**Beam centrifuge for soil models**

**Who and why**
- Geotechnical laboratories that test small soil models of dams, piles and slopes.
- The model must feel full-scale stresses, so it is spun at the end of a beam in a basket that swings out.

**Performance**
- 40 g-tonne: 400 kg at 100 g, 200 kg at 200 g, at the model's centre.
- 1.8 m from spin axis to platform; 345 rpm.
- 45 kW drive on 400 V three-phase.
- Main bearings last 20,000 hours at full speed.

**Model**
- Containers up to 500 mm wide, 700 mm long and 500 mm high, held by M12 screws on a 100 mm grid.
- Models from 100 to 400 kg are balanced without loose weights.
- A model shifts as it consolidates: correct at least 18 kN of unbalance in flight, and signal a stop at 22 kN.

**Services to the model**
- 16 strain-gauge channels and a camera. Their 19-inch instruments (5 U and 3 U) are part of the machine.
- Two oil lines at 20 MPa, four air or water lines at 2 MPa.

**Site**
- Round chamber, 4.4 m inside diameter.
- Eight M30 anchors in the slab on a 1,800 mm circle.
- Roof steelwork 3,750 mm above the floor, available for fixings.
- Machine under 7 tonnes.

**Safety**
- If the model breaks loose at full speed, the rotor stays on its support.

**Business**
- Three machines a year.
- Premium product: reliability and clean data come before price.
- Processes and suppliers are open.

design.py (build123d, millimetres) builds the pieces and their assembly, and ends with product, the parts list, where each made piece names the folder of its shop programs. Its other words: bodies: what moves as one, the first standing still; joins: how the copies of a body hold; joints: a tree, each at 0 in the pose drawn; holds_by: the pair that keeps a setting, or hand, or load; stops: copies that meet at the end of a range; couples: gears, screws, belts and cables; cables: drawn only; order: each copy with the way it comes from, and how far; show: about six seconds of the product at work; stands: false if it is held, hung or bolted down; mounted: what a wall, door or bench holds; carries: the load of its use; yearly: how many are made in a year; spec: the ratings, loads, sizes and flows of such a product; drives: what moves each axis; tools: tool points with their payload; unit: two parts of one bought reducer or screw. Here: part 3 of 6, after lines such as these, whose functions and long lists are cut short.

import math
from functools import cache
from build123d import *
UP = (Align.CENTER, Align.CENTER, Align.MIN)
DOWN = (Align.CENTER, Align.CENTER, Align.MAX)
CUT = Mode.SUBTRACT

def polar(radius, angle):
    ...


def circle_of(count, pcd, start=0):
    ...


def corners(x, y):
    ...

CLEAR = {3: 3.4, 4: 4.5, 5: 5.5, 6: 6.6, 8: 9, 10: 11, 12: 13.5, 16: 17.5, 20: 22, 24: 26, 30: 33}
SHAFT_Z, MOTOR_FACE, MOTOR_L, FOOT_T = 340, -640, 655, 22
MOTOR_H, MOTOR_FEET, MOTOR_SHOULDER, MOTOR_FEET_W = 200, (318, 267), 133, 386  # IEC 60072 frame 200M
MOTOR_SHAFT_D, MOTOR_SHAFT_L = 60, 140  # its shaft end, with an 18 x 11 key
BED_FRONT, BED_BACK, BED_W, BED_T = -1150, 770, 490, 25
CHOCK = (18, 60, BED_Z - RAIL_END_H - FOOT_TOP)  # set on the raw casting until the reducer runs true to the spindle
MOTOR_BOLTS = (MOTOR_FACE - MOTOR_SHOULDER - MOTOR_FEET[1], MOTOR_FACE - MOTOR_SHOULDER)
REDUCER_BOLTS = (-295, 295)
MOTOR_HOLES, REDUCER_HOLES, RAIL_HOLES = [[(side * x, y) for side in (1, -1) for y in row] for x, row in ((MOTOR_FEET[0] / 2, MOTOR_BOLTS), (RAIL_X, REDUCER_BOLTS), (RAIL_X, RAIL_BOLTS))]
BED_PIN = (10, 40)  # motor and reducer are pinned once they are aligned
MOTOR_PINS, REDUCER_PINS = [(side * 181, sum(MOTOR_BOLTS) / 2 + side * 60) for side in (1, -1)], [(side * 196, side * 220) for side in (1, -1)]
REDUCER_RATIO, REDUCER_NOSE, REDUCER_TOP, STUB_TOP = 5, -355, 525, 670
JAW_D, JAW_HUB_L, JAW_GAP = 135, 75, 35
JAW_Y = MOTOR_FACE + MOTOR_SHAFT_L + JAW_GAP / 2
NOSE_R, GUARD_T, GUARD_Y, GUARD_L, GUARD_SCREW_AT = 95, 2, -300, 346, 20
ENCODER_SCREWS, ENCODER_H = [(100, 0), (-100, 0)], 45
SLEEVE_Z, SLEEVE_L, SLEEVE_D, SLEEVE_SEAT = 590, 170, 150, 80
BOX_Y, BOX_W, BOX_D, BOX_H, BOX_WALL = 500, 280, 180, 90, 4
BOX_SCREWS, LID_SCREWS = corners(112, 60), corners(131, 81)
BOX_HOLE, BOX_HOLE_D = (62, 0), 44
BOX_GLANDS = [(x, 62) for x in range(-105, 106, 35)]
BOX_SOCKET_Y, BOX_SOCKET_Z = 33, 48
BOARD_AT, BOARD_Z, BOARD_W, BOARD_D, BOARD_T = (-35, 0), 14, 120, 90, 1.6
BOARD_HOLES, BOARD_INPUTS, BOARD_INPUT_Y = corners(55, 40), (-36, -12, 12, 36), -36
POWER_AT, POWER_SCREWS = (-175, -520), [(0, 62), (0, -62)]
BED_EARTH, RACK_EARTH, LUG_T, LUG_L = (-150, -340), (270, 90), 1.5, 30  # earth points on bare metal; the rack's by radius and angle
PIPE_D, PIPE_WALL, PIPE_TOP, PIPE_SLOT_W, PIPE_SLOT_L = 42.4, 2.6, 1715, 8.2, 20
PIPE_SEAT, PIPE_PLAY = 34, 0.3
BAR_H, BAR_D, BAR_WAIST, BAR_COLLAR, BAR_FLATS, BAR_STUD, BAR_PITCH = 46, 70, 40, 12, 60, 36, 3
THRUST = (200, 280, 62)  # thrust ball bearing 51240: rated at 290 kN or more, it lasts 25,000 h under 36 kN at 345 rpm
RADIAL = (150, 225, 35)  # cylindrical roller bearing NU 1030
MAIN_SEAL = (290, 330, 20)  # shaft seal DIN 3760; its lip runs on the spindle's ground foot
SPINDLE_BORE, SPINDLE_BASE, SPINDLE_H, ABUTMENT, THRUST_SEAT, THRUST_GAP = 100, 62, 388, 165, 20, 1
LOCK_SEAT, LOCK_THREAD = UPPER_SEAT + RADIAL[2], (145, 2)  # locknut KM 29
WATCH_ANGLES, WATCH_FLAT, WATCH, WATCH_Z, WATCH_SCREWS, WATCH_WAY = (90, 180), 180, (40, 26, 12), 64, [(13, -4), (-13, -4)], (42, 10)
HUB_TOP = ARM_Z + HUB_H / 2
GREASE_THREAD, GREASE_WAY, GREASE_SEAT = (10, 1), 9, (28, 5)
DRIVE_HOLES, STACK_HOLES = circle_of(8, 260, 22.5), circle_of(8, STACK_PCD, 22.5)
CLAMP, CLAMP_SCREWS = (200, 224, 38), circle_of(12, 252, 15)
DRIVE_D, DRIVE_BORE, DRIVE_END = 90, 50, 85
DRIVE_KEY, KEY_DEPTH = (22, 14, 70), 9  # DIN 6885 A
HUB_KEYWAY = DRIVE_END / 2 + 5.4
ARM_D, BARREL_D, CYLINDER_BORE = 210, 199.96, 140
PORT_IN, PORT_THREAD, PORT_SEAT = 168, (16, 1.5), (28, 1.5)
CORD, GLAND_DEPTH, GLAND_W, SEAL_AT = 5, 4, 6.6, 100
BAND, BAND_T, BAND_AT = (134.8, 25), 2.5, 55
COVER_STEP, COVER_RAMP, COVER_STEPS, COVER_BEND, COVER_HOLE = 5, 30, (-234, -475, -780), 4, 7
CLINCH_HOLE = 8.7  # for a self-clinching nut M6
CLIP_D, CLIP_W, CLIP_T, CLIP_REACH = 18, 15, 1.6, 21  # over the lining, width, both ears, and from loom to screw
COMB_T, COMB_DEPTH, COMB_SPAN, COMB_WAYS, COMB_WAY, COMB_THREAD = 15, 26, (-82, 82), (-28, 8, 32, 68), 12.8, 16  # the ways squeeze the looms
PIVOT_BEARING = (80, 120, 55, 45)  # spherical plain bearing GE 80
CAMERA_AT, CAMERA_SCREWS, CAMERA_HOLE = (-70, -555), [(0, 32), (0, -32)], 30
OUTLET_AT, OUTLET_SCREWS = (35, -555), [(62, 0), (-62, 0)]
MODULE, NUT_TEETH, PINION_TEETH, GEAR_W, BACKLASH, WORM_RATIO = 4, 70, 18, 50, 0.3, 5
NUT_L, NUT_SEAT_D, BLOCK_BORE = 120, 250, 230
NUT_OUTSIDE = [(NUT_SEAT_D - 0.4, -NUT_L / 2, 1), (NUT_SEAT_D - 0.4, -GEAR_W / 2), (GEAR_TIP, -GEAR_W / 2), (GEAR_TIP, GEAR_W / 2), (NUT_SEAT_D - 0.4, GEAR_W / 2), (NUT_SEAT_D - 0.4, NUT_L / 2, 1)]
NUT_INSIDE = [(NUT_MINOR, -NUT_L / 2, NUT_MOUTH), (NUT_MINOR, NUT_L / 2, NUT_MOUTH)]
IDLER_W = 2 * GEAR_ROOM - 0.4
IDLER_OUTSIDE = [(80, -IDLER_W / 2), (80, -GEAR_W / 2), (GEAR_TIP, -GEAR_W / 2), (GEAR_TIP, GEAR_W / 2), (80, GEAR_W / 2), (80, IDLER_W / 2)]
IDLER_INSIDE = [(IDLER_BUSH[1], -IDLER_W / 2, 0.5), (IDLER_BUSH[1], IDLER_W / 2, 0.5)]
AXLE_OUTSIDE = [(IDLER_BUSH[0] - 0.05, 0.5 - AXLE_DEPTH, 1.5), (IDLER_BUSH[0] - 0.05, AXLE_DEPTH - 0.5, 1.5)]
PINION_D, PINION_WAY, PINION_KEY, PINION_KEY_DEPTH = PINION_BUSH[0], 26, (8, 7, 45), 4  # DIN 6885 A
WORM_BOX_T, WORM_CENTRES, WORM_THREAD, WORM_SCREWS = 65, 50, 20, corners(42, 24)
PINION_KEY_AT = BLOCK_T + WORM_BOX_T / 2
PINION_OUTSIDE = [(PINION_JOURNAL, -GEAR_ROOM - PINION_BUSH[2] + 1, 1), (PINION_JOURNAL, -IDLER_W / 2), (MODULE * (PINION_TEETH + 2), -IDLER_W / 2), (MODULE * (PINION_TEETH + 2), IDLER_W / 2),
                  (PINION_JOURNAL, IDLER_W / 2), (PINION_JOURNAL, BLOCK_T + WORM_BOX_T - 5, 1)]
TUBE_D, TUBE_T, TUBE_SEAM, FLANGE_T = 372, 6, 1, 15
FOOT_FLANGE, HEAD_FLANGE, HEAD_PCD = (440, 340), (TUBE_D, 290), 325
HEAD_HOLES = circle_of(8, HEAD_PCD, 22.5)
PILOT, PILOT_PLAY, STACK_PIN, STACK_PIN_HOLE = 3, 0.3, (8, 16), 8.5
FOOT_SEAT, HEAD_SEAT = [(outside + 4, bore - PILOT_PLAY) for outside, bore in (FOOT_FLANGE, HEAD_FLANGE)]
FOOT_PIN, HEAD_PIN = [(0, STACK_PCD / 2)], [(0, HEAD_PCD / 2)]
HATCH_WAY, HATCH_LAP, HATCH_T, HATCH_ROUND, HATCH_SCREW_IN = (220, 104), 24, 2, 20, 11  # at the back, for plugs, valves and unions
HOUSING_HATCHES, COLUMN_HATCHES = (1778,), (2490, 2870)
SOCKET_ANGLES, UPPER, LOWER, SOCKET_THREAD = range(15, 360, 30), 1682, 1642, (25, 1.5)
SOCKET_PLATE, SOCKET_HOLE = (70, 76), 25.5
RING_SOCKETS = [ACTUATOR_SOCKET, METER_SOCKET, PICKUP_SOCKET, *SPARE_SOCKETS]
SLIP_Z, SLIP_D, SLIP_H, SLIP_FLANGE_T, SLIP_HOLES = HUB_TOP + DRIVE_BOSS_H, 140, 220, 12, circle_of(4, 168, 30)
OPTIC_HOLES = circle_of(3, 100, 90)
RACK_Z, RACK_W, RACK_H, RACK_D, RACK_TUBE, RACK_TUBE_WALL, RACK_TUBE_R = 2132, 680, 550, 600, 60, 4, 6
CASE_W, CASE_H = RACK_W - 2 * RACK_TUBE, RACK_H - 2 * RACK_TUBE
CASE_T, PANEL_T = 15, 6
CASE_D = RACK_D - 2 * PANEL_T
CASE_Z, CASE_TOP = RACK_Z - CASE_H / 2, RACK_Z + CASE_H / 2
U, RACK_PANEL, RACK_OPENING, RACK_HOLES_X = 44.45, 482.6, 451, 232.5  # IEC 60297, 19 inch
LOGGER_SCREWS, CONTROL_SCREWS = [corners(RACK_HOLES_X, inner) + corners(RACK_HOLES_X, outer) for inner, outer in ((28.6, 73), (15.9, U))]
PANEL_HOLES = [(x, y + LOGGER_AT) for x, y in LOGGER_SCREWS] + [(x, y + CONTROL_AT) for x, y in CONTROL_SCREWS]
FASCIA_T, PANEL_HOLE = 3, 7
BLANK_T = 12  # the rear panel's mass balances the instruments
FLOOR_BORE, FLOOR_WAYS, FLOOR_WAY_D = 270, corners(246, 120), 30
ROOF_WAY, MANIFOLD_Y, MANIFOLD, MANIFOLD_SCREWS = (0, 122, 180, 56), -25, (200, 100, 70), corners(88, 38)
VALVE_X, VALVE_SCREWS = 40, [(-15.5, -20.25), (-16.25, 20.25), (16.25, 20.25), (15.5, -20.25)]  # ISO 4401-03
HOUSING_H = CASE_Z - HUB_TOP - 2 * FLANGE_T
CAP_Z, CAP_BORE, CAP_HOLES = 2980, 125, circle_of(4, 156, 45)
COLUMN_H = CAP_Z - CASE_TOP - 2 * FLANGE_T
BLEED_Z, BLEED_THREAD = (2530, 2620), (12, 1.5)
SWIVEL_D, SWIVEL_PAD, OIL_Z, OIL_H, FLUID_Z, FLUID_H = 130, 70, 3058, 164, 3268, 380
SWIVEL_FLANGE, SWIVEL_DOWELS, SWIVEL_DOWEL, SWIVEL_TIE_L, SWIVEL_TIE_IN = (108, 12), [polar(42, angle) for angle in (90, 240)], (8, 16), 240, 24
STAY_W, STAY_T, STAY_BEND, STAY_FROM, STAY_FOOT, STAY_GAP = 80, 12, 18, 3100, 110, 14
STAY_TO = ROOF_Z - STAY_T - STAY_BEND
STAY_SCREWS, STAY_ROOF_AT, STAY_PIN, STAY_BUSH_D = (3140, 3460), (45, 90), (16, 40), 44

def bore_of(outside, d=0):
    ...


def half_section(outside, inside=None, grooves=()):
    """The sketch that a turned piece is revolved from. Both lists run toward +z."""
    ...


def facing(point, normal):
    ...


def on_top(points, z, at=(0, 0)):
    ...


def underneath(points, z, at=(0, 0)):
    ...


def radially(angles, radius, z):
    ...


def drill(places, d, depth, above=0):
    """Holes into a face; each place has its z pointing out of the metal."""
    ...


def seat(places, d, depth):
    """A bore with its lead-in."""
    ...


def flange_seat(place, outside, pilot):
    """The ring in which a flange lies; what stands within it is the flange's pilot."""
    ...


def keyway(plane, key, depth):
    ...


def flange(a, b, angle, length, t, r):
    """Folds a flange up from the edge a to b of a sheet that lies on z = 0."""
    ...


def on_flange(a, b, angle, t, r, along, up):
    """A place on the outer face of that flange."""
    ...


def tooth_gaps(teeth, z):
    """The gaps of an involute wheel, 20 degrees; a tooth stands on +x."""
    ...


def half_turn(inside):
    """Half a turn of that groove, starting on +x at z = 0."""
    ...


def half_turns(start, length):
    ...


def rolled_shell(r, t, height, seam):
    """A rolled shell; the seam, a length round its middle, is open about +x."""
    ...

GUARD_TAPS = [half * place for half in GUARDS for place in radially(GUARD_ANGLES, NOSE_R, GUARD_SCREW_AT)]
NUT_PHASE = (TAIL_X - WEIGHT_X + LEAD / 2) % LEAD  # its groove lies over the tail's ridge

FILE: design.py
@cache
def make_geared_nut():
    with BuildPart() as part:
        revolve(half_section(NUT_OUTSIDE, NUT_INSIDE))
        with Locations(*half_turns(NUT_PHASE - NUT_L / 2, NUT_L)):
            add(half_turn(True), mode=CUT, clean=False)
        extrude(tooth_gaps(NUT_TEETH, -GEAR_W / 2), GEAR_W, mode=CUT, clean=False)
    return part.part


def make_idler():
    with BuildPart() as part:
        revolve(half_section(IDLER_OUTSIDE, IDLER_INSIDE))
        extrude(tooth_gaps(NUT_TEETH, -GEAR_W / 2), GEAR_W, mode=CUT)
    return part.part


def make_idler_axle():
    with BuildPart() as part:
        revolve(half_section(AXLE_OUTSIDE))
    return part.part


def make_pinion():
    with BuildPart() as part:
        revolve(half_section(PINION_OUTSIDE))
        extrude(tooth_gaps(PINION_TEETH, -IDLER_W / 2), IDLER_W, mode=CUT)
        keyway(Plane((PINION_D / 2, 0, PINION_KEY_AT), (0, 0, 1), (1, 0, 0)), PINION_KEY, PINION_KEY_DEPTH)
    return part.part


# Stack

TUBE_R = TUBE_D / 2 - TUBE_T
SOCKET_TAPS = [place for z in (UPPER, LOWER) for place in radially(SOCKET_ANGLES, TUBE_D / 2, z - HUB_TOP - FLANGE_T)]
BLEED_TAPS = [place for z in BLEED_Z for place in radially([180], TUBE_D / 2, z - CASE_TOP - FLANGE_T)]


HATCH_R = TUBE_D / 2 + 0.1
HATCH_ARC = 2 * math.asin((HATCH_WAY[0] / 2 + HATCH_LAP) / HATCH_R) * HATCH_R
HATCH_H, HATCH_OPEN = HATCH_WAY[1] + 2 * HATCH_LAP, math.tau * (HATCH_R + HATCH_T / 2) - HATCH_ARC
HATCH_SCREWS = [(180 + math.degrees(u / HATCH_R), HATCH_H / 2 + v) for u, v in corners(HATCH_ARC / 2 - HATCH_SCREW_IN, HATCH_H / 2 - HATCH_SCREW_IN)]


def hatches(levels, foot=0):
    return [Pos(0, 0, z - foot - HATCH_H / 2) * Rot(0, 0, -90) for z in levels]


def hatch_holes(frames, radius):
    return [frame * radially([angle], radius, z)[0] for frame in frames for angle, z in HATCH_SCREWS]


def make_hatch():
    with BuildPart() as part:
        add(rolled_shell(HATCH_R, HATCH_T, HATCH_H, HATCH_OPEN))
        drill(hatch_holes([Pos()], HATCH_R + HATCH_T), COVER_HOLE, 2 * HATCH_T)
    return part.part


SOCKET_PLATE_Z, SOCKET_R = (UPPER + LOWER - SOCKET_PLATE[1]) / 2, HATCH_R + HATCH_T
SOCKET_PLATE_OPEN = math.tau * (HATCH_R + HATCH_T / 2) - SOCKET_PLATE[0]


def make_socket_plate():
    with BuildPart() as part:
        add(rolled_shell(HATCH_R, HATCH_T, SOCKET_PLATE[1], SOCKET_PLATE_OPEN))
        for z in (UPPER, LOWER):
            drill(radially([180], SOCKET_R, z - SOCKET_PLATE_Z), SOCKET_HOLE, 2 * HATCH_T)
    return part.part


def hatch_way():
    """The opening in the middle of the tube's wall; it is cut in the flat, so its edges stand square to the shell."""
    with BuildPart() as part:
        with BuildSketch(Plane.XZ):
            RectangleRounded(*HATCH_WAY, HATCH_ROUND)
        extrude(amount=-TUBE_D)
        Cylinder(TUBE_R + TUBE_T / 2, HATCH_H, mode=Mode.INTERSECT)
    return part.faces().sort_by(Axis.Y)[-1]


def stack_tube(height, foot, levels):
    with BuildPart() as part:
        add(rolled_shell(TUBE_R, TUBE_T, height, TUBE_SEAM))
        for z in levels:
            thicken(Pos(0, 0, z - foot) * hatch_way(), TUBE_T, both=True, mode=CUT)
        drill(hatch_holes(hatches(levels, foot), TUBE_D / 2), 6, 2 * TUBE_T)
    return part.part


def make_ring_housing():
    with BuildPart() as part:
        add(stack_tube(HOUSING_H, HUB_TOP + FLANGE_T, HOUSING_HATCHES))
        drill(SOCKET_TAPS, SOCKET_THREAD[0], 2 * TUBE_T)
    return part.part


def make_column():
    with BuildPart() as part:
        add(stack_tube(COLUMN_H, CASE_TOP + FLANGE_T, COLUMN_HATCHES))
        drill(BLEED_TAPS, BLEED_THREAD[0], 2 * TUBE_T)
    return part.part


def annulus(outside, inside):
    with BuildSketch() as sketch:
        Circle(outside / 2)
        Circle(inside / 2, mode=CUT)
    return sketch.sketch


FLANGE_H = FLANGE_T + PILOT


def make_foot_flange():
    with BuildPart() as part:
        Cylinder(FOOT_FLANGE[0] / 2, FLANGE_H, align=UP)
        seat(underneath([(0, 0)], 0), FOOT_FLANGE[1], FLANGE_H)
        drill(on_top(STACK_HOLES, FLANGE_H), CLEAR[12], FLANGE_H)
        drill(underneath(FOOT_PIN, 0), STACK_PIN_HOLE, FLANGE_H)
    return part.part


def make_head_flange():
    with BuildPart() as part:
        Cylinder(HEAD_FLANGE[0] / 2, FLANGE_H, align=UP)
        seat([Pos(0, 0, FLANGE_H)], HEAD_FLANGE[1], FLANGE_H)
        drill(on_top(HEAD_HOLES, FLANGE_H), 10, FLANGE_H)
        drill(on_top(HEAD_PIN, FLANGE_H), STACK_PIN[0], STACK_PIN[1] / 2)
    return part.part

def make_column_cap():
    with BuildPart() as part:
        Cylinder(TUBE_D / 2, FLANGE_T, align=UP)
        flange_seat(Rot(180, 0, 0), *HEAD_SEAT)
        seat([Pos(0, 0, FLANGE_T)], CAP_BORE, FLANGE_T)
        drill(on_top(HEAD_HOLES, FLANGE_T), CLEAR[10], FLANGE_T)
        drill(on_top(HEAD_PIN, FLANGE_T), STACK_PIN_HOLE, FLANGE_T)
        drill(on_top(CAP_HOLES, FLANGE_T), 8, FLANGE_T)
    return part.part


RACK_EARTH_TAP = on_top([polar(*RACK_EARTH)], CASE_T)


def rack_floor_outline():
    with BuildSketch() as sketch:
        Rectangle(CASE_W, CASE_D)
        Circle(FLOOR_BORE / 2, mode=CUT)
        with Locations(*FLOOR_WAYS):
            Circle(FLOOR_WAY_D / 2, mode=CUT)
    return sketch.sketch


def make_rack_floor():
    with BuildPart() as part:
        extrude(rack_floor_outline(), CASE_T)
        flange_seat(Rot(180, 0, 0), *HEAD_SEAT)
        drill(on_top(HEAD_HOLES, CASE_T), CLEAR[10], CASE_T)
        drill(on_top(HEAD_PIN, CASE_T), STACK_PIN_HOLE, CASE_T)
        drill(RACK_EARTH_TAP, 6, CASE_T)
    return part.part


def rack_roof_outline():
    with BuildSketch() as sketch:
        Rectangle(CASE_W, CASE_D)
        with Locations(ROOF_WAY[:2]):
            SlotOverall(*ROOF_WAY[2:], mode=CUT)
    return sketch.sketch


def make_rack_roof():
    with BuildPart() as part:
        extrude(rack_roof_outline(), CASE_T)
        flange_seat(Pos(0, 0, CASE_T), *FOOT_SEAT)
        drill(on_top(STACK_HOLES, CASE_T), 12, CASE_T)
        drill(on_top(FOOT_PIN, CASE_T - PILOT), STACK_PIN[0], STACK_PIN[1] / 2)
        drill(on_top(MANIFOLD_SCREWS, CASE_T, (0, MANIFOLD_Y)), 8, CASE_T)
    return part.part


def rack_side_outline():
    with BuildSketch() as sketch:
        Rectangle(CASE_D, CASE_H - 2 * CASE_T)
    return sketch.sketch


def make_rack_side():
    with BuildPart() as part:
        extrude(rack_side_outline(), PANEL_T)
    return part.part


def rack_face_outline():
    with BuildSketch() as sketch:
        Rectangle(CASE_W, CASE_H)
        RectangleRounded(RACK_OPENING, 8 * U + 1, 2, mode=CUT)
    return sketch.sketch


def make_rack_face():
    with BuildPart() as part:
        extrude(rack_face_outline(), PANEL_T)
        drill(on_top(PANEL_HOLES, PANEL_T), 6, PANEL_T)
    return part.part


def mitred_tube(length):
    """Square tube along x, longest on its +y side."""
    with BuildPart() as part:
        with BuildSketch(Plane.YZ):
            RectangleRounded(RACK_TUBE, RACK_TUBE, RACK_TUBE_R)
            RectangleRounded(RACK_TUBE - 2 * RACK_TUBE_WALL, RACK_TUBE - 2 * RACK_TUBE_WALL, RACK_TUBE_R - RACK_TUBE_WALL, mode=CUT)
        extrude(amount=length / 2 + 1, both=True)
        for end in (1, -1):
            split(bisect_by=Plane((end * (length - RACK_TUBE) / 2, 0, 0), z_dir=(-end, 1, 0)))
    return part.part


def make_rack_rail():
    return mitred_tube(RACK_W)


def make_rack_post():
    return mitred_tube(RACK_H)


def blank_panel_outline():
    with BuildSketch() as sketch:
        RectangleRounded(RACK_PANEL, 8 * U - 0.8, 2)
    return sketch.sketch


def make_blank_panel():
    with BuildPart() as part:
        extrude(blank_panel_outline(), BLANK_T)
        drill(on_top(PANEL_HOLES, BLANK_T), PANEL_HOLE, BLANK_T)
    return part.part


STAY_FOLD = ((STAY_W / 2, STAY_TO), (-STAY_W / 2, STAY_TO), 90)
STAY_BUSHES = [(0, z) for z in STAY_SCREWS]
STAY_ROOF_HOLES = [on_flange(*STAY_FOLD, STAY_T, STAY_BEND, STAY_W / 2, up) for up in STAY_ROOF_AT]


def stay_outline():
    with BuildSketch() as sketch:
        with Locations((0, (STAY_FROM + STAY_TO) / 2)):
            Rectangle(STAY_W, STAY_TO - STAY_FROM)
        with Locations(*STAY_BUSHES):
            Circle(STAY_BUSH_D / 2, mode=CUT)
    return sketch.sketch


def make_roof_stay():
    """It ties the stators of both rotary joints to the frame on the roof slab."""
    with BuildPart() as part:
        extrude(stay_outline(), STAY_T)
        flange(*STAY_FOLD, STAY_FOOT, STAY_T, STAY_BEND)
        drill(STAY_ROOF_HOLES, CLEAR[12], STAY_T)
    return part.part


def make_bridge_board():
    with BuildPart() as part:
        Box(BOARD_W, BOARD_D, BOARD_T, align=UP)
        drill(on_top(BOARD_HOLES, BOARD_T), 3.2, BOARD_T)
    return part.part


# Standard parts

CAP_HEADS = {3: (5.5, 2.5), 4: (7, 3), 5: (8.5, 4), 6: (10, 5), 8: (13, 6), 10: (16, 8), 12: (18, 10), 16: (24, 14), 20: (30, 17), 24: (36, 19)}
HEXAGONS = {8: (13, 5.3, 6.8), 10: (16, 6.4, 8.4), 16: (24, 10, 14.8), 20: (30, 12.5, 18), 24: (36, 15, 21.5), 30: (46, 18.7, 25.6), 36: (55, 22.5, 31)}  # across flats, head, nut
BUTTON_HEADS = {6: (10.5, 3.3, 4), 8: (14, 4.4, 5)}
WIDE_WASHER = (8.4, 24, 2)
RAIL_WASHER = (17, 40, 6)
TOOTHED_WASHER = (6.4, 11, 0.7)
WASHERS = {16: (17, 30, 3), 30: (31, 56, 4), 36: (37, 66, 5)}


def hexagon(flats, z, height, mode=Mode.ADD):
    with BuildSketch(Plane.XY.offset(z)) as sketch:
        RegularPolygon(flats / 2, 6, major_radius=False)
    extrude(sketch.sketch, height, mode=mode)


def ring(inside, outside, low, high, mode=Mode.ADD):
    outline = [(outside, low), (outside, high)]
    revolve(half_section(outline, bore_of(outline, inside)), mode=mode)


@cache
def cap_screw(d, length):
    with BuildPart() as part:
        revolve(half_section([(d, -length, min(0.6, d / 8)), (d, 0), (CAP_HEADS[d][0], 0), (CAP_HEADS[d][0], d, d / 10)]))
        hexagon(CAP_HEADS[d][1], d, -0.55 * d, CUT)
    return part.part


@cache
def button_screw(d, length):
    head, height, key = BUTTON_HEADS[d]
    with BuildPart() as part:
        revolve(half_section([(d, -length, 0.6), (d, 0), (head, 0), (head, 0.15 * height), (0.85 * head, 0.55 * height), (0.5 * head, height)]))
        hexagon(key, height, -0.6 * height, CUT)
    return part.part


@cache
def hex_bolt(d, length):
    with BuildPart() as part:
        revolve(half_section([(d, -length, 0.6), (d, 0)]))
        hexagon(HEXAGONS[d][0], 0, HEXAGONS[d][1])
    return part.part


@cache
def set_screw(d, length):
    with BuildPart() as part:
        revolve(half_section([(d, -length, 0.6), (d, 0)]))
        hexagon(d / 2, 0, -d / 2, CUT)
    return part.part


@cache
def nut(d):
    with BuildPart() as part:
        hexagon(HEXAGONS[d][0], 0, HEXAGONS[d][2])
        Cylinder(d / 2, 2 * d, mode=CUT)
    return part.part


@cache
def clinch_nut():
    with BuildPart() as part:
        outline = [(CLINCH_HOLE, -0.9), (CLINCH_HOLE, 0), (11, 0), (11, 4)]
        revolve(half_section(outline, bore_of(outline, 6)))
    return part.part


@cache
def sleeve(inside, outside, height):
    with BuildPart() as part:
        ring(inside, outside, 0, height)
    return part.part


def sintered_bush(inside, outside, length):
    return sleeve(inside, outside + 0.05, length)  # r7 outside


@cache
def pin(d, length):
    with BuildPart() as part:
        revolve(half_section([(d, 0, d / 10), (d, length, d / 10)]))
    return part.part


@cache
def key(width, height, length):
    with BuildPart() as part:
        with BuildSketch():
            SlotOverall(length, width)
        extrude(amount=height)
    return part.part


@cache
def o_ring(bore, cord=CORD):
    with BuildPart() as part:
        Torus((bore + cord) / 2, cord / 2)
    return part.part


def make_main_seal():
    shaft, outside, width = MAIN_SEAL
    with BuildPart() as part:
        revolve(half_section([(outside + 0.3, 0), (outside + 0.3, width, 1)], [(shaft + 8, 0), (shaft + 8, 2), (shaft - 1, 5), (shaft + 6, 10), (shaft + 6, width)]))
    return part.part


def make_grease_nipple():
    with BuildPart() as part:
        revolve(half_section([(GREASE_THREAD[0], -5.5, 0.5), (GREASE_THREAD[0], 0), (6.5, 0), (6.5, 5), (4.8, 6.5), (6.5, 8.5), (4.8, 11)]))
        hexagon(11, 0, 3.5)
    return part.part


def make_chock():
    bore, outside, height = CHOCK
    with BuildPart() as part:
        outline = [(outside, 0, 1), (outside, 10, 1), (44, 10), (44, 13), (outside, 13, 1), (outside, height, 1)]
        revolve(half_section(outline, bore_of(outline, bore)))
        drill(radially(range(0, 360, 60), outside / 2, 5) + radially(range(0, 360, 60), outside / 2, 18), 6, 8)
    return part.part


def make_shoulder_screw():
    d, length = STAY_PIN
    with BuildPart() as part:
        revolve(half_section([(12, -18, 1), (12, 0), (d, 0), (d, length), (24, length), (24, length + 11, 1)]))
        hexagon(8, length + 11, -6, CUT)
    return part.part


EYE_BOLTS = {8: (20, 36, 13, 6), 20: (40, 72, 30, 14)}  # DIN 580: collar, eye, shank, collar height


@cache
def eye_bolt(d):
    collar, eye, shank, height = EYE_BOLTS[d]
    with BuildPart() as part:
        revolve(half_section([(d, -shank, 0.6), (d, 0), (collar, 0), (collar, height / 2), (collar / 2, height)]))
        with Locations((0, 0, eye / 2 + 1)):
            Torus((eye + collar) / 4, (eye - collar) / 4, rotation=(90, 0, 0))
    return part.part


def make_loom_clip():  # band and lining in one
    """The screw's hole is on the z axis, and the loom runs along x."""
    with BuildPart() as part:
        with BuildSketch():
            Circle(CLIP_W / 2)
            Rectangle(CLIP_W, CLIP_REACH, align=(Align.CENTER, Align.MAX))
        extrude(amount=CLIP_T)
        with Locations(facing((0, -CLIP_REACH, CLIP_D / 2), (1, 0, 0))):
            Cylinder(CLIP_D / 2, CLIP_W)
            Cylinder(COMB_WAY / 2, CLIP_W, mode=CUT)
        drill([Pos(0, 0, CLIP_T)], CLEAR[6], CLIP_T)
    return part.part


@cache
def wing_screw():
    with BuildPart() as part:
        revolve(half_section([(10, -15, 0.6), (10, 0), (22, 0), (22, 3), (16, 20)]))
        with BuildSketch(Plane.XZ) as sketch:
            Polygon((-8, 5), (8, 5), (27, 22), (22, 34), (5, 18), (-5, 18), (-22, 34), (-27, 22), align=None)
            fillet(sketch.vertices().filter_by(lambda v: abs(v.X) > 20), 4)
        extrude(amount=3, both=True)
    return part.part


@cache
def gland():
    with BuildPart() as part:
        revolve(half_section([(12, -8), (12, 5.5), (16.6, 5.5), (16.6, 22, 2)], [(6.5, -8), (6.5, 22)]))
        hexagon(15, 0, 3.5)
        Cylinder(3.25, 50, mode=CUT)
    return part.part


@cache
def earth_lug():
    with BuildPart() as part:
        with BuildSketch():
            SlotCenterPoint((5, 0), (0, 0), 12)
        extrude(amount=LUG_T)
        with Locations(facing((LUG_L, 0, 5), (1, 0, 0))):
            Cylinder(4.5, LUG_L - 10, align=DOWN)
        drill([Pos(0, 0, LUG_T)], 6.4, LUG_T)
    return part.part


@cache
def grommet(bore, hole, wall):
    with BuildPart() as part:
        outline = [(hole + 6, -3, 1.5), (hole + 6, 0), (hole, 0), (hole, wall), (hole + 10, wall), (hole + 10, wall + 3, 1)]
        revolve(half_section(outline, bore_of(outline, bore)))
    return part.part


# Motor: the shaft lies along +y from the drive end's face


def barrel_sided(width, height, corner, y):
    """The motor's section: a square with bowed sides and round corners."""
    with BuildSketch(Plane.XZ.offset(-y)) as sketch:
        with BuildLine():
            points = corners(width / 2 - 22, height / 2 - 22)
            for a, b, middle in zip(points, points[1:] + points[:1], ((0, height / 2), (-width / 2, 0), (0, -height / 2), (width / 2, 0))):
                ThreePointArc(a, middle, b)
        make_face()
        fillet(sketch.vertices(), corner)
    return sketch.sketch


COWL, COWL_L, COWL_CLIP_Y, SHIELD_D, SHIELD_L = (334, 350), 250, -595, 370, 150
LOUVRES, LOUVRE_W = range(45 - MOTOR_L, 140 - MOTOR_L, 22), 9
TERMINAL_BOX, TERMINAL_Y, TERMINAL_TOP = (190, 200), -275, 232
MOTOR_GLAND = (-62, TERMINAL_Y + TERMINAL_BOX[1] / 2 + 20, 204)


def make_motor():
    with BuildPart() as part:
        extrude(barrel_sided(*COWL, 70, COWL_L - MOTOR_L), COWL_L)
        fillet(part.edges().group_by(Axis.Y)[0], 18)
        extrude(barrel_sided(COWL[0] + 6, COWL[1] + 4, 90, -SHIELD_L), MOTOR_L - COWL_L - SHIELD_L - 4)
        extrude(barrel_sided(COWL[0] - 14, COWL[1] - 14, 90, -SHIELD_L), MOTOR_L - COWL_L)
        with Locations(Rot(-90, 0, 0)):
            add(revolve(half_section([(SHIELD_D, -SHIELD_L, 6), (SHIELD_D, -85), (SHIELD_D + 16, -85), (SHIELD_D + 16, -60), (SHIELD_D, -60), (SHIELD_D - 20, -20), (180, -10), (170, 0)]), mode=Mode.PRIVATE))
        with Locations(*[Pos(0, -275, 0) * Rot(0, angle, 0) * Pos(0, 0, 166) for angle in (-90, 90)]):
            Box(110, 190, 16)
        with Locations((0, TERMINAL_Y, 150)):
            Box(TERMINAL_BOX[0] - 12, TERMINAL_BOX[1] - 12, TERMINAL_TOP - 175, align=UP)
        with BuildSketch(Plane.XY.offset(TERMINAL_TOP - 25)):
            with Locations((0, TERMINAL_Y)):
                RectangleRounded(*TERMINAL_BOX, 15)
        extrude(amount=25, taper=10)
        with Locations(*on_top(corners(TERMINAL_BOX[0] / 2 - 18, TERMINAL_BOX[1] / 2 - 18), TERMINAL_TOP, (0, TERMINAL_Y))):  # the lid's screws
            Cylinder(6.5, 4, align=UP)
        with Locations(*[Pos(0, COWL_CLIP_Y, 0) * Rot(0, angle, 0) * Pos(0, 0, 195) for angle in range(45, 360, 90)]):  # the cowl's clips
            Box(16, 56, 16)
        with Locations(facing(MOTOR_GLAND, (0, 1, 0))):
            Cylinder(19, 40, align=DOWN)
        with Locations(facing((0, TERMINAL_Y - TERMINAL_BOX[1] / 2 - 8, 193), (0, -1, 0))):  # the plug in its second entry
            Cylinder(13, 16, align=DOWN)
        with Locations(*[Pos(0, -120, 0) * Rot(0, side * 42, 0) * Pos(0, 0, 192) for side in (1, -1)]):
            Torus(22, 8, rotation=(0, 90, 0))
        feet = [y - MOTOR_FACE for y in MOTOR_BOLTS]
        with Locations(*[(side * (MOTOR_FEET_W / 2 - 55), sum(feet) / 2, -MOTOR_H) for side in (1, -1)]):
            Box(110, feet[1] - feet[0] + 90, FOOT_T, align=UP)
        for y in (feet[0] - 38, feet[0] + 38, feet[1] - 38, feet[1] + 38):
            with BuildSketch(Plane.XZ.offset(-y)):
                Polygon((2 - MOTOR_FEET_W / 2, FOOT_T - MOTOR_H), (MOTOR_FEET_W / 2 - 2, FOOT_T - MOTOR_H), (150, -85), (-150, -85), align=None)
            extrude(amount=7, both=True)
        drill(on_top(MOTOR_HOLES, FOOT_T - MOTOR_H, (0, -MOTOR_FACE)), 18.5, FOOT_T)
        drill(on_top(MOTOR_HOLES, FOOT_T - MOTOR_H, (0, -MOTOR_FACE)), 40, 0, above=64)  # the frame is scalloped over its bolts
        drill(on_top(MOTOR_PINS, FOOT_T - MOTOR_H, (0, -MOTOR_FACE)), BED_PIN[0], FOOT_T)
        with Locations(*[(0, y, z) for y in LOUVRES for z in (COWL[1] / 2, -COWL[1] / 2)]):
            Box(150, LOUVRE_W, 24, mode=CUT)
        with Locations(*[(x, y, z) for y in LOUVRES[:4] for x, z in corners(COWL[0] / 2, 68)]):
            Box(64, LOUVRE_W, 110, mode=CUT)
        drill([facing((0, 0, 0), (0, 1, 0))], MOTOR_SHAFT_D + 10.2, MOTOR_L - 60)
        drill([facing((0, -70, 0), (0, 1, 0))], 202, 390)
        drill([facing((0, -520, 0), (0, 1, 0))], 290, 90)
    return part.part


def shaft_key_plane(y):
    return Plane((0, y, MOTOR_SHAFT_D / 2), (0, 1, 0), (0, 0, 1))


SHAFT_KEY, SHAFT_KEY_DEPTH = (18, 11, 63), 7


def make_motor_rotor():
    with BuildPart() as part:
        with Locations(Rot(-90, 0, 0)):
            add(revolve(half_section([(270, -600), (270, -590), (70, -560), (70, -459), (150, -459), (200, -420), (200, -110), (150, -71), (70, -71), (70, 0), (MOTOR_SHAFT_D, 0), (MOTOR_SHAFT_D, MOTOR_SHAFT_L, 1)]), mode=Mode.PRIVATE))
        with Locations(*[Pos(0, -565, 0) * Rot(0, angle, 0) for angle in range(0, 180, 30)]):
            Box(270, 60, 4)
        keyway(shaft_key_plane(MOTOR_SHAFT_L - JAW_HUB_L / 2), SHAFT_KEY, SHAFT_KEY_DEPTH)
    return part.part


def sectors(count, width, start, inner, outer, z):
    with BuildSketch(Plane.XY.offset(z)) as sketch:
        with PolarLocations(0, count, start):
            Polygon((0, 0), polar(2 * outer, -width / 2), polar(2 * outer, width / 2), align=None)
        Circle(outer, mode=Mode.INTERSECT)
        Circle(inner, mode=CUT)
    return sketch.sketch


JAW_SET = radially([90], 57.5, -JAW_GAP / 2 - 52)


def make_jaw_hub():
    with BuildPart() as part:
        outline = [(115, -JAW_GAP / 2 - JAW_HUB_L, 2), (115, -JAW_GAP / 2 - 28), (JAW_D, -JAW_GAP / 2 - 28, 2), (JAW_D, -JAW_GAP / 2)]
        revolve(half_section(outline, bore_of(outline, MOTOR_SHAFT_D + 0.02)))
        extrude(sectors(4, 24, 22.5, 36, JAW_D / 2, -JAW_GAP / 2), JAW_GAP - 4)
        with Locations((0, 0, -JAW_GAP / 2)):
            Box(SHAFT_KEY[0], 34.4, JAW_HUB_L, align=(Align.CENTER, Align.MIN, Align.MAX), mode=CUT)
        drill(JAW_SET, 10, 24)
    return part.part


def make_spider():
    with BuildPart() as part:
        extrude(sectors(8, 21, 0, 30, JAW_D / 2 - 1, 0.5 - JAW_GAP / 2), JAW_GAP - 1)
        ring(48, 71, 0.5 - JAW_GAP / 2, JAW_GAP / 2 - 0.5)
    return part.part


# Reducer: its origin is where the two shafts' axes cross

REDUCER_INPUT_END = JAW_Y + JAW_GAP / 2


def make_reducer():
    with BuildPart() as part:
        with Locations((0, 0, -MOTOR_H)):
            Box(340, 520, MOTOR_H + 150, align=UP)
        fillet(part.edges().filter_by(Axis.Z), 40)
        with Locations((0, 0, -MOTOR_H)):
            Box(BED_W, 2 * REDUCER_BOLTS[1] + 50, FOOT_T, align=UP)
        with Locations((0, 0, 95)):
            Box(360, 540, 30, align=UP)
        Cylinder(120, REDUCER_TOP - SHAFT_Z, align=UP)
        drill_point = facing((0, REDUCER_NOSE, 0), (0, -1, 0))
        with Locations(drill_point):
            Cylinder(NOSE_R, 120, align=DOWN)
        with Locations((0, 0, -10)):
            Box(310, 440, 250, mode=CUT)
        Cylinder(50.1, 2 * MOTOR_H, mode=CUT)
        drill([drill_point], MOTOR_SHAFT_D + 0.2, 200)
        with BuildSketch(Plane.YZ.offset(170), Plane.YZ.offset(-170)):  # the panels between its ribs
            with Locations((0, -95)), GridLocations(140, 76, 3, 2):
                RectangleRounded(124, 62, 8)
        extrude(amount=7, both=True, mode=CUT)
        drill(on_top(REDUCER_HOLES, FOOT_T - MOTOR_H), 18.5, FOOT_T)
        drill(on_top(REDUCER_PINS, FOOT_T - MOTOR_H), BED_PIN[0], FOOT_T)
        drill(on_top(ENCODER_SCREWS, REDUCER_TOP - SHAFT_Z) + GUARD_TAPS, 6, 14)
    return part.part


def make_reducer_input():
    with BuildPart() as part:
        with Locations(Rot(-90, 0, 0)):
            add(revolve(half_section([(MOTOR_SHAFT_D, REDUCER_INPUT_END, 1), (MOTOR_SHAFT_D, -219.5), (80, -219.5), (80, -200), (59, -200), (59, -150), (41, -105)]), mode=Mode.PRIVATE))
        keyway(shaft_key_plane(REDUCER_INPUT_END + JAW_HUB_L / 2), SHAFT_KEY, SHAFT_KEY_DEPTH)
    return part.part


STUB_KEY_Z = SLEEVE_Z + SLEEVE_SEAT / 2


def make_reducer_output():
    with BuildPart() as part:
        shoulder, top = SLEEVE_Z - SHAFT_Z, STUB_TOP - SHAFT_Z
        outline = [(100, 10 - MOTOR_H), (100, -134.5), (125, -134.5), (125, -110), (100, -110), (100, 21.5), (210, 21.5), (300, 30.5), (300, 65), (125, 75), (125, 114.5), (100, 114.5), (100, shoulder), (DRIVE_END, shoulder), (DRIVE_END, top, 1)]
        revolve(half_section(outline, bore_of(outline, DRIVE_BORE)))
        keyway(Plane((DRIVE_END / 2, 0, STUB_KEY_Z - SHAFT_Z), (0, 0, 1), (1, 0, 0)), DRIVE_KEY, KEY_DEPTH)
    return part.part


def make_encoder():
    with BuildPart() as part:
        revolve(half_section([(224, 0), (224, 6), (170, 6), (170, ENCODER_H, 3)], [(116, 0), (116, 18), (150, 18), (150, 26), (116, 26), (116, ENCODER_H)]))
        drill(on_top(ENCODER_SCREWS, 6), CLEAR[6], 6)
        with Locations((0, 92, 26)):
            Cylinder(9, 24, rotation=(90, 0, 0))
    return part.part


def make_encoder_disc():
    with BuildPart() as part:
        ring(100, 115.8, 3, ENCODER_H + 12)
        ring(100, 148, 18.2, 25.8)
    return part.part


def make_shaft_coupling():
    with BuildPart() as part:
        middle = SLEEVE_L / 2
        revolve(half_section([(SLEEVE_D - 20, 0, 2), (SLEEVE_D - 20, 25), (SLEEVE_D, 25, 4), (SLEEVE_D, middle - 16), (186, middle - 16, 1), (186, middle + 16, 1), (SLEEVE_D, middle + 16), (SLEEVE_D, SLEEVE_L - 25, 4), (SLEEVE_D - 20, SLEEVE_L - 25), (SLEEVE_D - 20, SLEEVE_L, 2)],
                             [(DRIVE_END + 0.02, 0, 1), (DRIVE_END + 0.02, SLEEVE_SEAT + 1), (60, SLEEVE_SEAT + 1), (60, SLEEVE_L - SLEEVE_SEAT - 1), (DRIVE_END + 0.02, SLEEVE_L - SLEEVE_SEAT - 1), (DRIVE_END + 0.02, SLEEVE_L, 1)]))
        Box(HUB_KEYWAY, DRIVE_KEY[0], SLEEVE_L, align=(Align.MIN, Align.CENTER, Align.MIN), mode=CUT)
    return part.part


BOX_GLAND_TAPS = [facing((x, -BOX_D / 2, z), (0, -1, 0)) for x, z in BOX_GLANDS]
BOX_SOCKETS = [facing((BOX_W / 2, side * BOX_SOCKET_Y, BOX_SOCKET_Z), (1, 0, 0)) for side in (-1, 1)]  # signals and supplies


def make_junction_box():
    with BuildPart() as part:
        with BuildSketch():
            RectangleRounded(BOX_W, BOX_D, 8)
        extrude(amount=BOX_H)
        with Locations((0, 0, BOX_WALL)):
            Box(BOX_W - 2 * BOX_WALL, BOX_D - 2 * BOX_WALL, BOX_H, align=UP, mode=CUT)
        with Locations(*LID_SCREWS):
            Cylinder(7, BOX_H, align=UP)
        with Locations(*on_top(BOARD_HOLES, 0, BOARD_AT)):
            Cylinder(3.5, BOARD_Z, align=UP)
        drill(on_top(LID_SCREWS, BOX_H), 5, 14)
        drill(on_top(BOARD_HOLES, BOARD_Z, BOARD_AT), 3, 9)
        drill(on_top(BOX_SCREWS, BOX_WALL), CLEAR[6], BOX_WALL)
        drill(on_top([BOX_HOLE], BOX_WALL), BOX_HOLE_D, BOX_WALL)
        drill(BOX_GLAND_TAPS, 12, BOX_WALL)
        drill(BOX_SOCKETS, 40, BOX_WALL)
    return part.part


def make_junction_lid():
    with BuildPart() as part:
        with BuildSketch():
            RectangleRounded(BOX_W, BOX_D, 8)
        extrude(amount=6)
        drill(on_top(LID_SCREWS, 6), CLEAR[5], 6)
    return part.part


@cache
def connector(thread, d, length):
    """A panel connector with its plug: thread, hexagon, knurled ring and cable end."""
    with BuildPart() as part:
        revolve(half_section([(thread, -8, 0.5), (thread, 0), (d - 4, 0), (d - 4, 0.25 * length), (d, 0.25 * length, 1), (d, 0.6 * length, 1), (d - 7, 0.6 * length), (0.6 * d, length, 1)]))
        hexagon(d, 0, 0.14 * length)
    return part.part


def make_blanking_plug():
    with BuildPart() as part:
        revolve(half_section([(SOCKET_THREAD[0], -8, 0.5), (SOCKET_THREAD[0], 0)]))
        hexagon(28, 0, 5)
    return part.part


def make_power_socket():
    with BuildPart() as part:
        Box(90, 150, 8, align=UP)
        with BuildSketch():
            RectangleRounded(84, 100, 10)
        extrude(amount=80)
        Cylinder(24, 110, align=UP)
        with Locations((-50, 0, 45)):
            Cylinder(30, 30, rotation=(0, 90, 0))
        drill(on_top(POWER_SCREWS, 8), CLEAR[6], 8)
    return part.part


def make_strain_gauge():
    with BuildPart() as part:
        extrude(sectors(1, 80, 0, BAR_WAIST / 2, BAR_WAIST / 2 + 2, -9), 18)
    return part.part


def make_rotor_sensor():
    with BuildPart() as part:
        with BuildSketch():
            RectangleRounded(*WATCH[:2], 2)
        extrude(amount=WATCH[2])
        drill(on_top(WATCH_SCREWS, WATCH[2]), CLEAR[4], WATCH[2])
    return part.part


THRUST_WASHER, THRUST_BALL = 18, 30


def make_thrust_seat():
    with BuildPart() as part:
        ring(THRUST[0], THRUST[1] - 3, 0, THRUST_WASHER)
        with Locations((0, 0, THRUST[2] / 2)):
            Torus(sum(THRUST[:2]) / 4, THRUST_BALL / 2 + 0.02, mode=CUT)
    return part.part


def make_thrust_race():
    with BuildPart() as part:
        ring(THRUST[0] + 4, THRUST[1], THRUST[2] - THRUST_WASHER, THRUST[2])
        with Locations((0, 0, THRUST[2] / 2)):
            Torus(sum(THRUST[:2]) / 4, THRUST_BALL / 2)
    return part.part


ROLLER_D, ROLLER_TRACK = 19, 169.5


def make_roller_inner():
    with BuildPart() as part:
        revolve(half_section([(ROLLER_TRACK, 0, 1), (ROLLER_TRACK, RADIAL[2], 1)], [(RADIAL[0], 0, 2), (RADIAL[0], RADIAL[2], 2)]))
    return part.part


def make_roller_outer():
    with BuildPart() as part:
        track = ROLLER_TRACK + 2 * ROLLER_D - 1
        revolve(half_section([(RADIAL[1], 0, 2), (RADIAL[1], RADIAL[2], 2)], [(track - 6, 0), (track - 6, 7), (track, 7), (track, RADIAL[2] - 7), (track - 6, RADIAL[2] - 7), (track - 6, RADIAL[2])]))
        with Locations((0, 0, RADIAL[2] / 2)), PolarLocations((ROLLER_TRACK + ROLLER_D) / 2 + 0.02, 24):
            Cylinder(ROLLER_D / 2, ROLLER_D)
    return part.part


def make_locknut():
    with BuildPart() as part:
        revolve(half_section([(ABUTMENT + 3, 0), (190, 6), (190, 24, 1)], [(LOCK_THREAD[0], 0), (LOCK_THREAD[0], 24)]))
        with PolarLocations(95, 4):
            Box(12, 14, 50, mode=CUT)
    return part.part


def make_arm_clamp():
    """An inner and an outer ring, which the pressure ring drives up each other's cone until they grip arm and hub."""
    with BuildPart() as part:
        ring(BARREL_D - 0.07, CLAMP[1] + 0.07, 0, CLAMP[2])
        ring(sum(CLAMP[:2]) / 2 + 5, CLAMP[1] + 1, CLAMP[2] - 3, CLAMP[2], CUT)
        ring(CLAMP[0] - 1, sum(CLAMP[:2]) / 2 - 5, 0, 3, CUT)
    return part.part


def make_guide_band():
    with BuildPart() as part:
        ring(BAND[0], BAND[0] + 2 * BAND_T, 0.1 - BAND[1] / 2, BAND[1] / 2 - 0.1)
    return part.part


ELBOW_OUT, ELBOW_L = 12, 38


def make_elbow():
    """A banjo: it is pointed before its hollow bolt is tightened."""
    with BuildPart() as part:
        revolve(half_section([(26, 0, 2), (26, 2 * ELBOW_OUT, 2)]))
        with Locations(facing((0, 0, ELBOW_OUT), (1, 0, 0))):
            Cylinder(9, ELBOW_L, align=UP)
        drill([Pos(0, 0, 2 * ELBOW_OUT)], PORT_THREAD[0] + 0.1, 2 * ELBOW_OUT)
        drill([Pos(0, 0, ELBOW_OUT + 5)], 21, 10)
        drill([facing((ELBOW_L, 0, ELBOW_OUT), (1, 0, 0))], 7, ELBOW_L)
    return part.part


def make_banjo_bolt():
    length = 2 * ELBOW_OUT + 14
    with BuildPart() as part:
        revolve(half_section([(PORT_THREAD[0], -length, 0.6), (PORT_THREAD[0], 0)]))
        hexagon(22, 0, 9)
        drill([Pos(0, 0, 4 - ELBOW_OUT)], 8, length)
        drill([facing((PORT_THREAD[0], 0, -ELBOW_OUT), (1, 0, 0))], 7, 2 * PORT_THREAD[0])
    return part.part


BALL_D = 105


def make_pivot_ball():
    with BuildPart() as part:
        Sphere(BALL_D / 2)
        Box(2 * BALL_D, 2 * BALL_D, PIVOT_BEARING[2], mode=Mode.INTERSECT)
        Cylinder(PIVOT_BEARING[0] / 2, BALL_D, mode=CUT)
    return part.part


def make_pivot_race():
    with BuildPart() as part:
        revolve(half_section([(PIVOT_BEARING[1], -PIVOT_BEARING[3] / 2, 1), (PIVOT_BEARING[1], PIVOT_BEARING[3] / 2, 1)]))
        Sphere(BALL_D / 2 + 0.06, mode=CUT)
    return part.part


def flanged_box(size, screws, t=6):
    """A small case on a base with two ears."""
    with BuildPart() as part:
        with BuildSketch():
            RectangleRounded(size[0], size[1], 4)
        extrude(amount=size[2])
        with BuildSketch():
            SlotCenterPoint((0, 0), screws[0], 18)
        extrude(amount=t)
        drill(on_top(screws, t), CLEAR[6], t)
    return part.part


OUTLET = (100, 70, 70)
OUTLET_PLUGS = [(y, z) for y in (-16, 16) for z in (24, 52)]
OUTLET_COUPLINGS = [(x, z) for x in (-32, 0, 32) for z in (54, 20)]  # two for oil, then four for air or water


def make_basket_outlet():
    with BuildPart() as part:
        add(flanged_box(OUTLET, OUTLET_SCREWS))
        with Locations(*[facing((-OUTLET[0] / 2, y, z), (-1, 0, 0)) for y, z in OUTLET_PLUGS]):
            Cylinder(10, 30, align=UP)
        with Locations(facing((-25, OUTLET[1] / 2, 40), (0, 1, 0))):
            Cylinder(10, 20, align=UP)
    return part.part


def make_fluid_outlet():
    with BuildPart() as part:
        add(flanged_box((OUTLET[0], 50, OUTLET[2]), OUTLET_SCREWS))
        with Locations(*[facing((x, 25, z), (0, 1, 0)) for x, z in OUTLET_COUPLINGS]):
            Cylinder(10, 30, align=UP)
    return part.part


def make_camera():
    with BuildPart() as part:
        add(flanged_box((44, 44, 70), CAMERA_SCREWS))
        Cylinder(CAMERA_HOLE / 2 - 1, 24, align=DOWN)
    return part.part


# Worm gearbox: a round wheel case on four lugs, two bearing caps and a ribbed sump; the wheel's axis is z, the worm lies along x below it

WORM_AT = facing((0, -WORM_CENTRES, WORM_BOX_T / 2), (-1, 0, 0))
WHEEL_CASE_R, WHEEL_ROOM, WHEEL_HUB, WORM_LUG_R, WORM_FILLER = 50, (78, 18), 35, 10, (18, 13, 5)
WORM_CASE_R, WORM_CASE_L, WORM_ROOM, WORM_JOURNAL = 28, 108, (26, 70), 20
WORM_PAD, WORM_PAD_T, WORM_PAD_ROUND, WORM_CAP_T, WORM_CAP_BOSS = 62, 8, 9, 6, (38, 14)
SUMP, SUMP_FOOT, SUMP_RIBS, SUMP_RIB_PITCH, SUMP_RIB_T = (76, 60, 50), 8, 5, 13, 4  # below the worm's axis
WHEEL_COVER, WHEEL_COVER_BOSS, WHEEL_COVER_SCREWS = (80, 5), (44, 10), circle_of(6, 64)
WORM_CAPS = [WORM_AT * Rot(turn, 0, 0) * Pos(0, 0, WORM_CASE_L / 2) for turn in (0, 180)]


def make_worm_box():
    with BuildPart() as part:
        with BuildSketch() as sketch:
            Circle(WHEEL_CASE_R)
            with Locations(*WORM_SCREWS):
                Circle(WORM_LUG_R)
            fillet(sketch.vertices().filter_by(lambda v: abs(math.hypot(v.X, v.Y) - WHEEL_CASE_R) < 0.01 and abs(v.Y) > 1), 3)
        extrude(amount=WORM_BOX_T)
        with Locations(WORM_AT):
            Cylinder(WORM_CASE_R, WORM_CASE_L)
        with BuildSketch(*map(Plane, WORM_CAPS)):
            RectangleRounded(WORM_PAD, WORM_PAD, WORM_PAD_ROUND)
        extrude(amount=-WORM_PAD_T)
        with Locations((0, -WORM_CENTRES, WORM_BOX_T / 2)):
            Box(*SUMP, align=(Align.CENTER, Align.MAX, Align.CENTER))
            with Locations(*[(0, 0, SUMP_RIB_PITCH * (k - (SUMP_RIBS - 1) / 2)) for k in range(SUMP_RIBS)]):
                Box(WORM_CASE_L - WORM_PAD_T, SUMP[1], SUMP_RIB_T, align=(Align.CENTER, Align.MAX, Align.CENTER))
        with BuildSketch(Plane.XZ.offset(WORM_CENTRES + SUMP[1])):
            with Locations((0, WORM_BOX_T / 2)):
                RectangleRounded(WORM_CASE_L, WORM_PAD, 4)
        extrude(amount=SUMP_FOOT)
        with BuildSketch(Plane((0, 0, WORM_BOX_T / 2), z_dir=(0, 1, 0))):
            Circle(WORM_FILLER[0] / 2)
        extrude(amount=WHEEL_CASE_R + 3)
        with BuildSketch(Plane((0, WHEEL_CASE_R + 3, WORM_BOX_T / 2), z_dir=(0, 1, 0))):
            RegularPolygon(WORM_FILLER[1] / 2, 6, major_radius=False)  # the oil plug
        extrude(amount=WORM_FILLER[2])
        with Locations(WORM_AT):
            Cylinder(WORM_JOURNAL / 2 + 0.05, WORM_CASE_L, mode=CUT)
            Cylinder(WORM_ROOM[0] / 2, WORM_ROOM[1], mode=CUT)
        drill([Pos(0, 0, WORM_BOX_T)], WHEEL_HUB + 0.1, WORM_BOX_T)
        drill([Pos(0, 0, WORM_BOX_T - WHEEL_ROOM[1])], WHEEL_ROOM[0], WORM_BOX_T - 2 * WHEEL_ROOM[1])
        drill(on_top(WORM_SCREWS, WORM_BOX_T), CLEAR[8], WORM_BOX_T)
    return part.part


def screw_heads(points, z):
    """The hexagon screws M5 that hold a cover of the gearbox."""
    with BuildSketch(Plane.XY.offset(z)) as sketch:
        with Locations(*points):
            RegularPolygon(4, 6, major_radius=False)
    extrude(sketch.sketch, 3.5)


def make_worm_cap():
    with BuildPart() as part:
        with BuildSketch():
            RectangleRounded(WORM_PAD, WORM_PAD, WORM_PAD_ROUND)
        extrude(amount=WORM_CAP_T)
        chamfer(part.edges().group_by(Axis.Z)[-1], 1)
        revolve(half_section([(WORM_CAP_BOSS[0] + 4, WORM_CAP_T), (WORM_CAP_BOSS[0], WORM_CAP_BOSS[1], 1.5)]))
        screw_heads(corners(WORM_PAD / 2 - WORM_PAD_ROUND, WORM_PAD / 2 - WORM_PAD_ROUND), WORM_CAP_T)
        drill([Pos(0, 0, WORM_CAP_BOSS[1])], WORM_JOURNAL + 0.4, WORM_CAP_BOSS[1])
        drill([Pos(0, 0, WORM_CAP_BOSS[1])], 30, 1.5)  # the lip seal lies a little sunk
    return part.part


def make_wheel_cover():
    with BuildPart() as part:
        revolve(half_section([(WHEEL_COVER[0], 0), (*WHEEL_COVER, 1), (WHEEL_COVER_BOSS[0] + 4, WHEEL_COVER[1]), (*WHEEL_COVER_BOSS, 1.5)]))
        screw_heads(WHEEL_COVER_SCREWS, WHEEL_COVER[1])
        drill([Rot(180, 0, 0)], WHEEL_HUB + 1, 2)
    return part.part

def make_worm_wheel():
    with BuildPart() as part:
        ring(PINION_D, WHEEL_HUB, 1, WORM_BOX_T)
        ring(PINION_D, WHEEL_ROOM[0] - 2, WHEEL_ROOM[1] + 0.2, WORM_BOX_T - WHEEL_ROOM[1] - 0.2)
        Box(PINION_D / 2 + 3.3, PINION_KEY[0], WORM_BOX_T, align=(Align.MIN, Align.CENTER, Align.MIN), mode=CUT)
    return part.part


def make_worm():
    with BuildPart() as part:
        end, flank = WORM_CASE_L / 2 + WORM_CAP_BOSS[1], WORM_ROOM[1] / 2 - 0.2
        revolve(half_section([(WORM_JOURNAL, -end, 1), (WORM_JOURNAL, -flank), (23, -flank), (23, flank), (WORM_JOURNAL, flank), (WORM_JOURNAL, end + 4)]))
        with Locations((0, 0, end + 4)):
            Box(14, 14, 24, align=UP)  # for the hand wrench
    return part.part


# Slip ring, optical joint, instruments, valves and rotary joints

OPTIC_H, SLIP_PLUG = 46, (16, 18)
RACK_LEADS, VALVE_LEADS, TOP_LEAD_Z, ARM_LEAD_RISE = (150, 165, 180), (75, 105), SLIP_Z + 200, 90  # its plugs
SLIP_PLUGS = [(angle, z + ARM_LEAD_RISE) for angle, z in RING_SOCKETS] + [(angle, TOP_LEAD_Z) for angle in (*RACK_LEADS, *VALVE_LEADS, RACK_EARTH[1])]


def make_slip_ring():
    with BuildPart() as part:
        revolve(half_section([(190, 0, 1), (190, SLIP_FLANGE_T, 1), (SLIP_D, SLIP_FLANGE_T), (SLIP_D, SLIP_H, 3)], [(72, 0), (72, 50), (100, 50), (100, SLIP_H - 25), (72, SLIP_H - 25), (72, SLIP_H)]))
        with Locations(*[radially([angle], SLIP_D / 2 + SLIP_PLUG[1], z - SLIP_Z)[0] for angle, z in SLIP_PLUGS]):
            Cylinder(SLIP_PLUG[0] / 2, SLIP_PLUG[1] + 2, align=DOWN)
        drill(on_top(SLIP_HOLES, SLIP_FLANGE_T), CLEAR[8], SLIP_FLANGE_T)
        drill(on_top(OPTIC_HOLES, SLIP_H), 5, 12)
    return part.part


def make_slip_core():
    seat_depth = PIPE_TOP - SLIP_Z
    with BuildPart() as part:
        revolve(half_section([(71.9, 2), (71.9, 50.2), (96, 50.2), (96, SLIP_H - 25.2), (71.9, SLIP_H - 25.2), (71.9, SLIP_H - 1)], grooves=[(88, z, z + 4) for z in range(60, SLIP_H - 35, 10)]))
        drill(underneath([(0, 0)], 0), PIPE_D + PIPE_PLAY, seat_depth)
        with Locations((PIPE_D / 2 - 2, 0, seat_depth)):
            Box(6, PIPE_SLOT_W - 0.2, PIPE_SLOT_L - 6, align=DOWN)
        drill([Pos(0, 0, SLIP_H)], 20, 16)
        drill([Pos(0, 0, SLIP_H)], 18, SLIP_H)
    return part.part


def make_optical_joint():
    with BuildPart() as part:
        revolve(half_section([(118, 0), (118, 6), (46, 6), (46, OPTIC_H, 3)]))
        ring(0, 20.1, 0, 30, CUT)
        ring(0, 30, 14, 22, CUT)
        drill(on_top(OPTIC_HOLES, 6), CLEAR[5], 6)
    return part.part


def make_optical_core():
    with BuildPart() as part:
        revolve(half_section([(20, -15, 1), (20, 14.1), (29, 14.1), (29, 21.9), (20, 21.9), (20, 29)]))
    return part.part


INSTRUMENT_W, INSTRUMENT_D = 440, 380
BACK_PLUG = (16, 10)  # the keyed plugs on their backs
MODEL_INPUTS, PRESSURE_INPUTS = [(145 + 20 * k, 55 + 30 * (k % 2)) for k in range(4)], [(x, 60) for x in (-52, -9, 9, 52)]
LOGGER_MAINS, LOGGER_FIBRE = (-200, -90), (0, -90)
CAMERA_INPUT, CONTROL_MAINS, CONTROL_VIDEO = (90, 0), (-160, 0), (-120, 0)


def rack_unit(units, screws, plugs):
    """A 19 inch case; its panel stands on z = 0."""
    with BuildPart() as part:
        Box(RACK_PANEL, units * U - 0.8, FASCIA_T, align=UP)
        Box(INSTRUMENT_W, units * U - 6, INSTRUMENT_D, align=DOWN)
        with Locations(*on_top(plugs, -INSTRUMENT_D)):
            Cylinder(BACK_PLUG[0] / 2, BACK_PLUG[1], align=DOWN)
        drill(on_top(screws, FASCIA_T), PANEL_HOLE, FASCIA_T)
    return part.part


def make_data_logger():
    front = 36
    with BuildPart() as part:
        add(rack_unit(5, LOGGER_SCREWS, [*MODEL_INPUTS, *PRESSURE_INPUTS, LOGGER_MAINS, LOGGER_FIBRE]))
        with BuildSketch():
            RectangleRounded(424, 5 * U - 6, 6)
        extrude(amount=front + 6)
        with Locations((0, 0, front)):
            Box(396, 5 * U - 26, 6, align=UP, mode=CUT)
        with Locations((-108, 68, front), (28, 68, front)):
            Box(118, 20, 6, mode=CUT)
        with Locations((-10, 26, front)), GridLocations(22, 22, 14, 2):
            Box(15, 15, 6)
        with Locations((165, 48, front)), GridLocations(22, 22, 2, 4):
            Box(15, 15, 6)
        with Locations((0, -32, front)), GridLocations(0, 10, 1, 6):
            Box(190, 4, 6, mode=CUT)
        with Locations((-178, 32, front)):
            Cylinder(7, 8)
        with Locations((-150, -80, front), (140, -80, front)):
            Box(70, 9, 6, mode=CUT)
    return part.part


MANIFOLD_PORTS = [facing((x, MANIFOLD[1] / 2, 35), (0, 1, 0)) for x in (-66, -22, 22, 66)] + on_top([(0, -22), (0, 22)], MANIFOLD[2])
SENSOR_PORTS = [facing((x, -MANIFOLD[1] / 2, 35), (0, -1, 0)) for x in (-57, -19, 19, 57)]
GAUGE_PORTS = [facing((-MANIFOLD[0] / 2, y, 35), (-1, 0, 0)) for y in (18, -18)]
VALVE_TAPS = [place for side in (-1, 1) for place in on_top(VALVE_SCREWS, MANIFOLD[2], (side * VALVE_X, 0))]


def make_manifold():
    with BuildPart() as part:
        Box(*MANIFOLD, align=UP)
        drill(on_top(MANIFOLD_SCREWS, MANIFOLD[2]), CLEAR[8], MANIFOLD[2])
        drill(MANIFOLD_PORTS, PORT_THREAD[0], 12)
        drill(SENSOR_PORTS + GAUGE_PORTS, BLEED_THREAD[0], 12)
        drill(VALVE_TAPS, 5, 12)
    return part.part


def make_valve():
    with BuildPart() as part:
        Box(46, 72, 48, align=UP)
        with Locations((0, 0, 24)):
            Cylinder(22, 200, rotation=(90, 0, 0))
        with Locations((0, -62, 40), (0, 62, 40)):
            Box(28, 28, 42, align=UP)
        drill(on_top(VALVE_SCREWS, 48), 9.4, 26)
        drill(on_top(VALVE_SCREWS, 48), CLEAR[5], 48)
    return part.part


CAP_TOP = CAP_Z + FLANGE_T
SWIVEL_BORE, SWIVEL_SPIGOT, FLUID_LEVELS = 70, 14, (62, 128, 204, 245, 286, 327)
SWIVEL_JOINT = FLUID_Z - 23
SWIVEL_TIE_Z, SWIVEL_TIE_THREAD = SWIVEL_JOINT + SWIVEL_TIE_IN - SWIVEL_TIE_L, 30
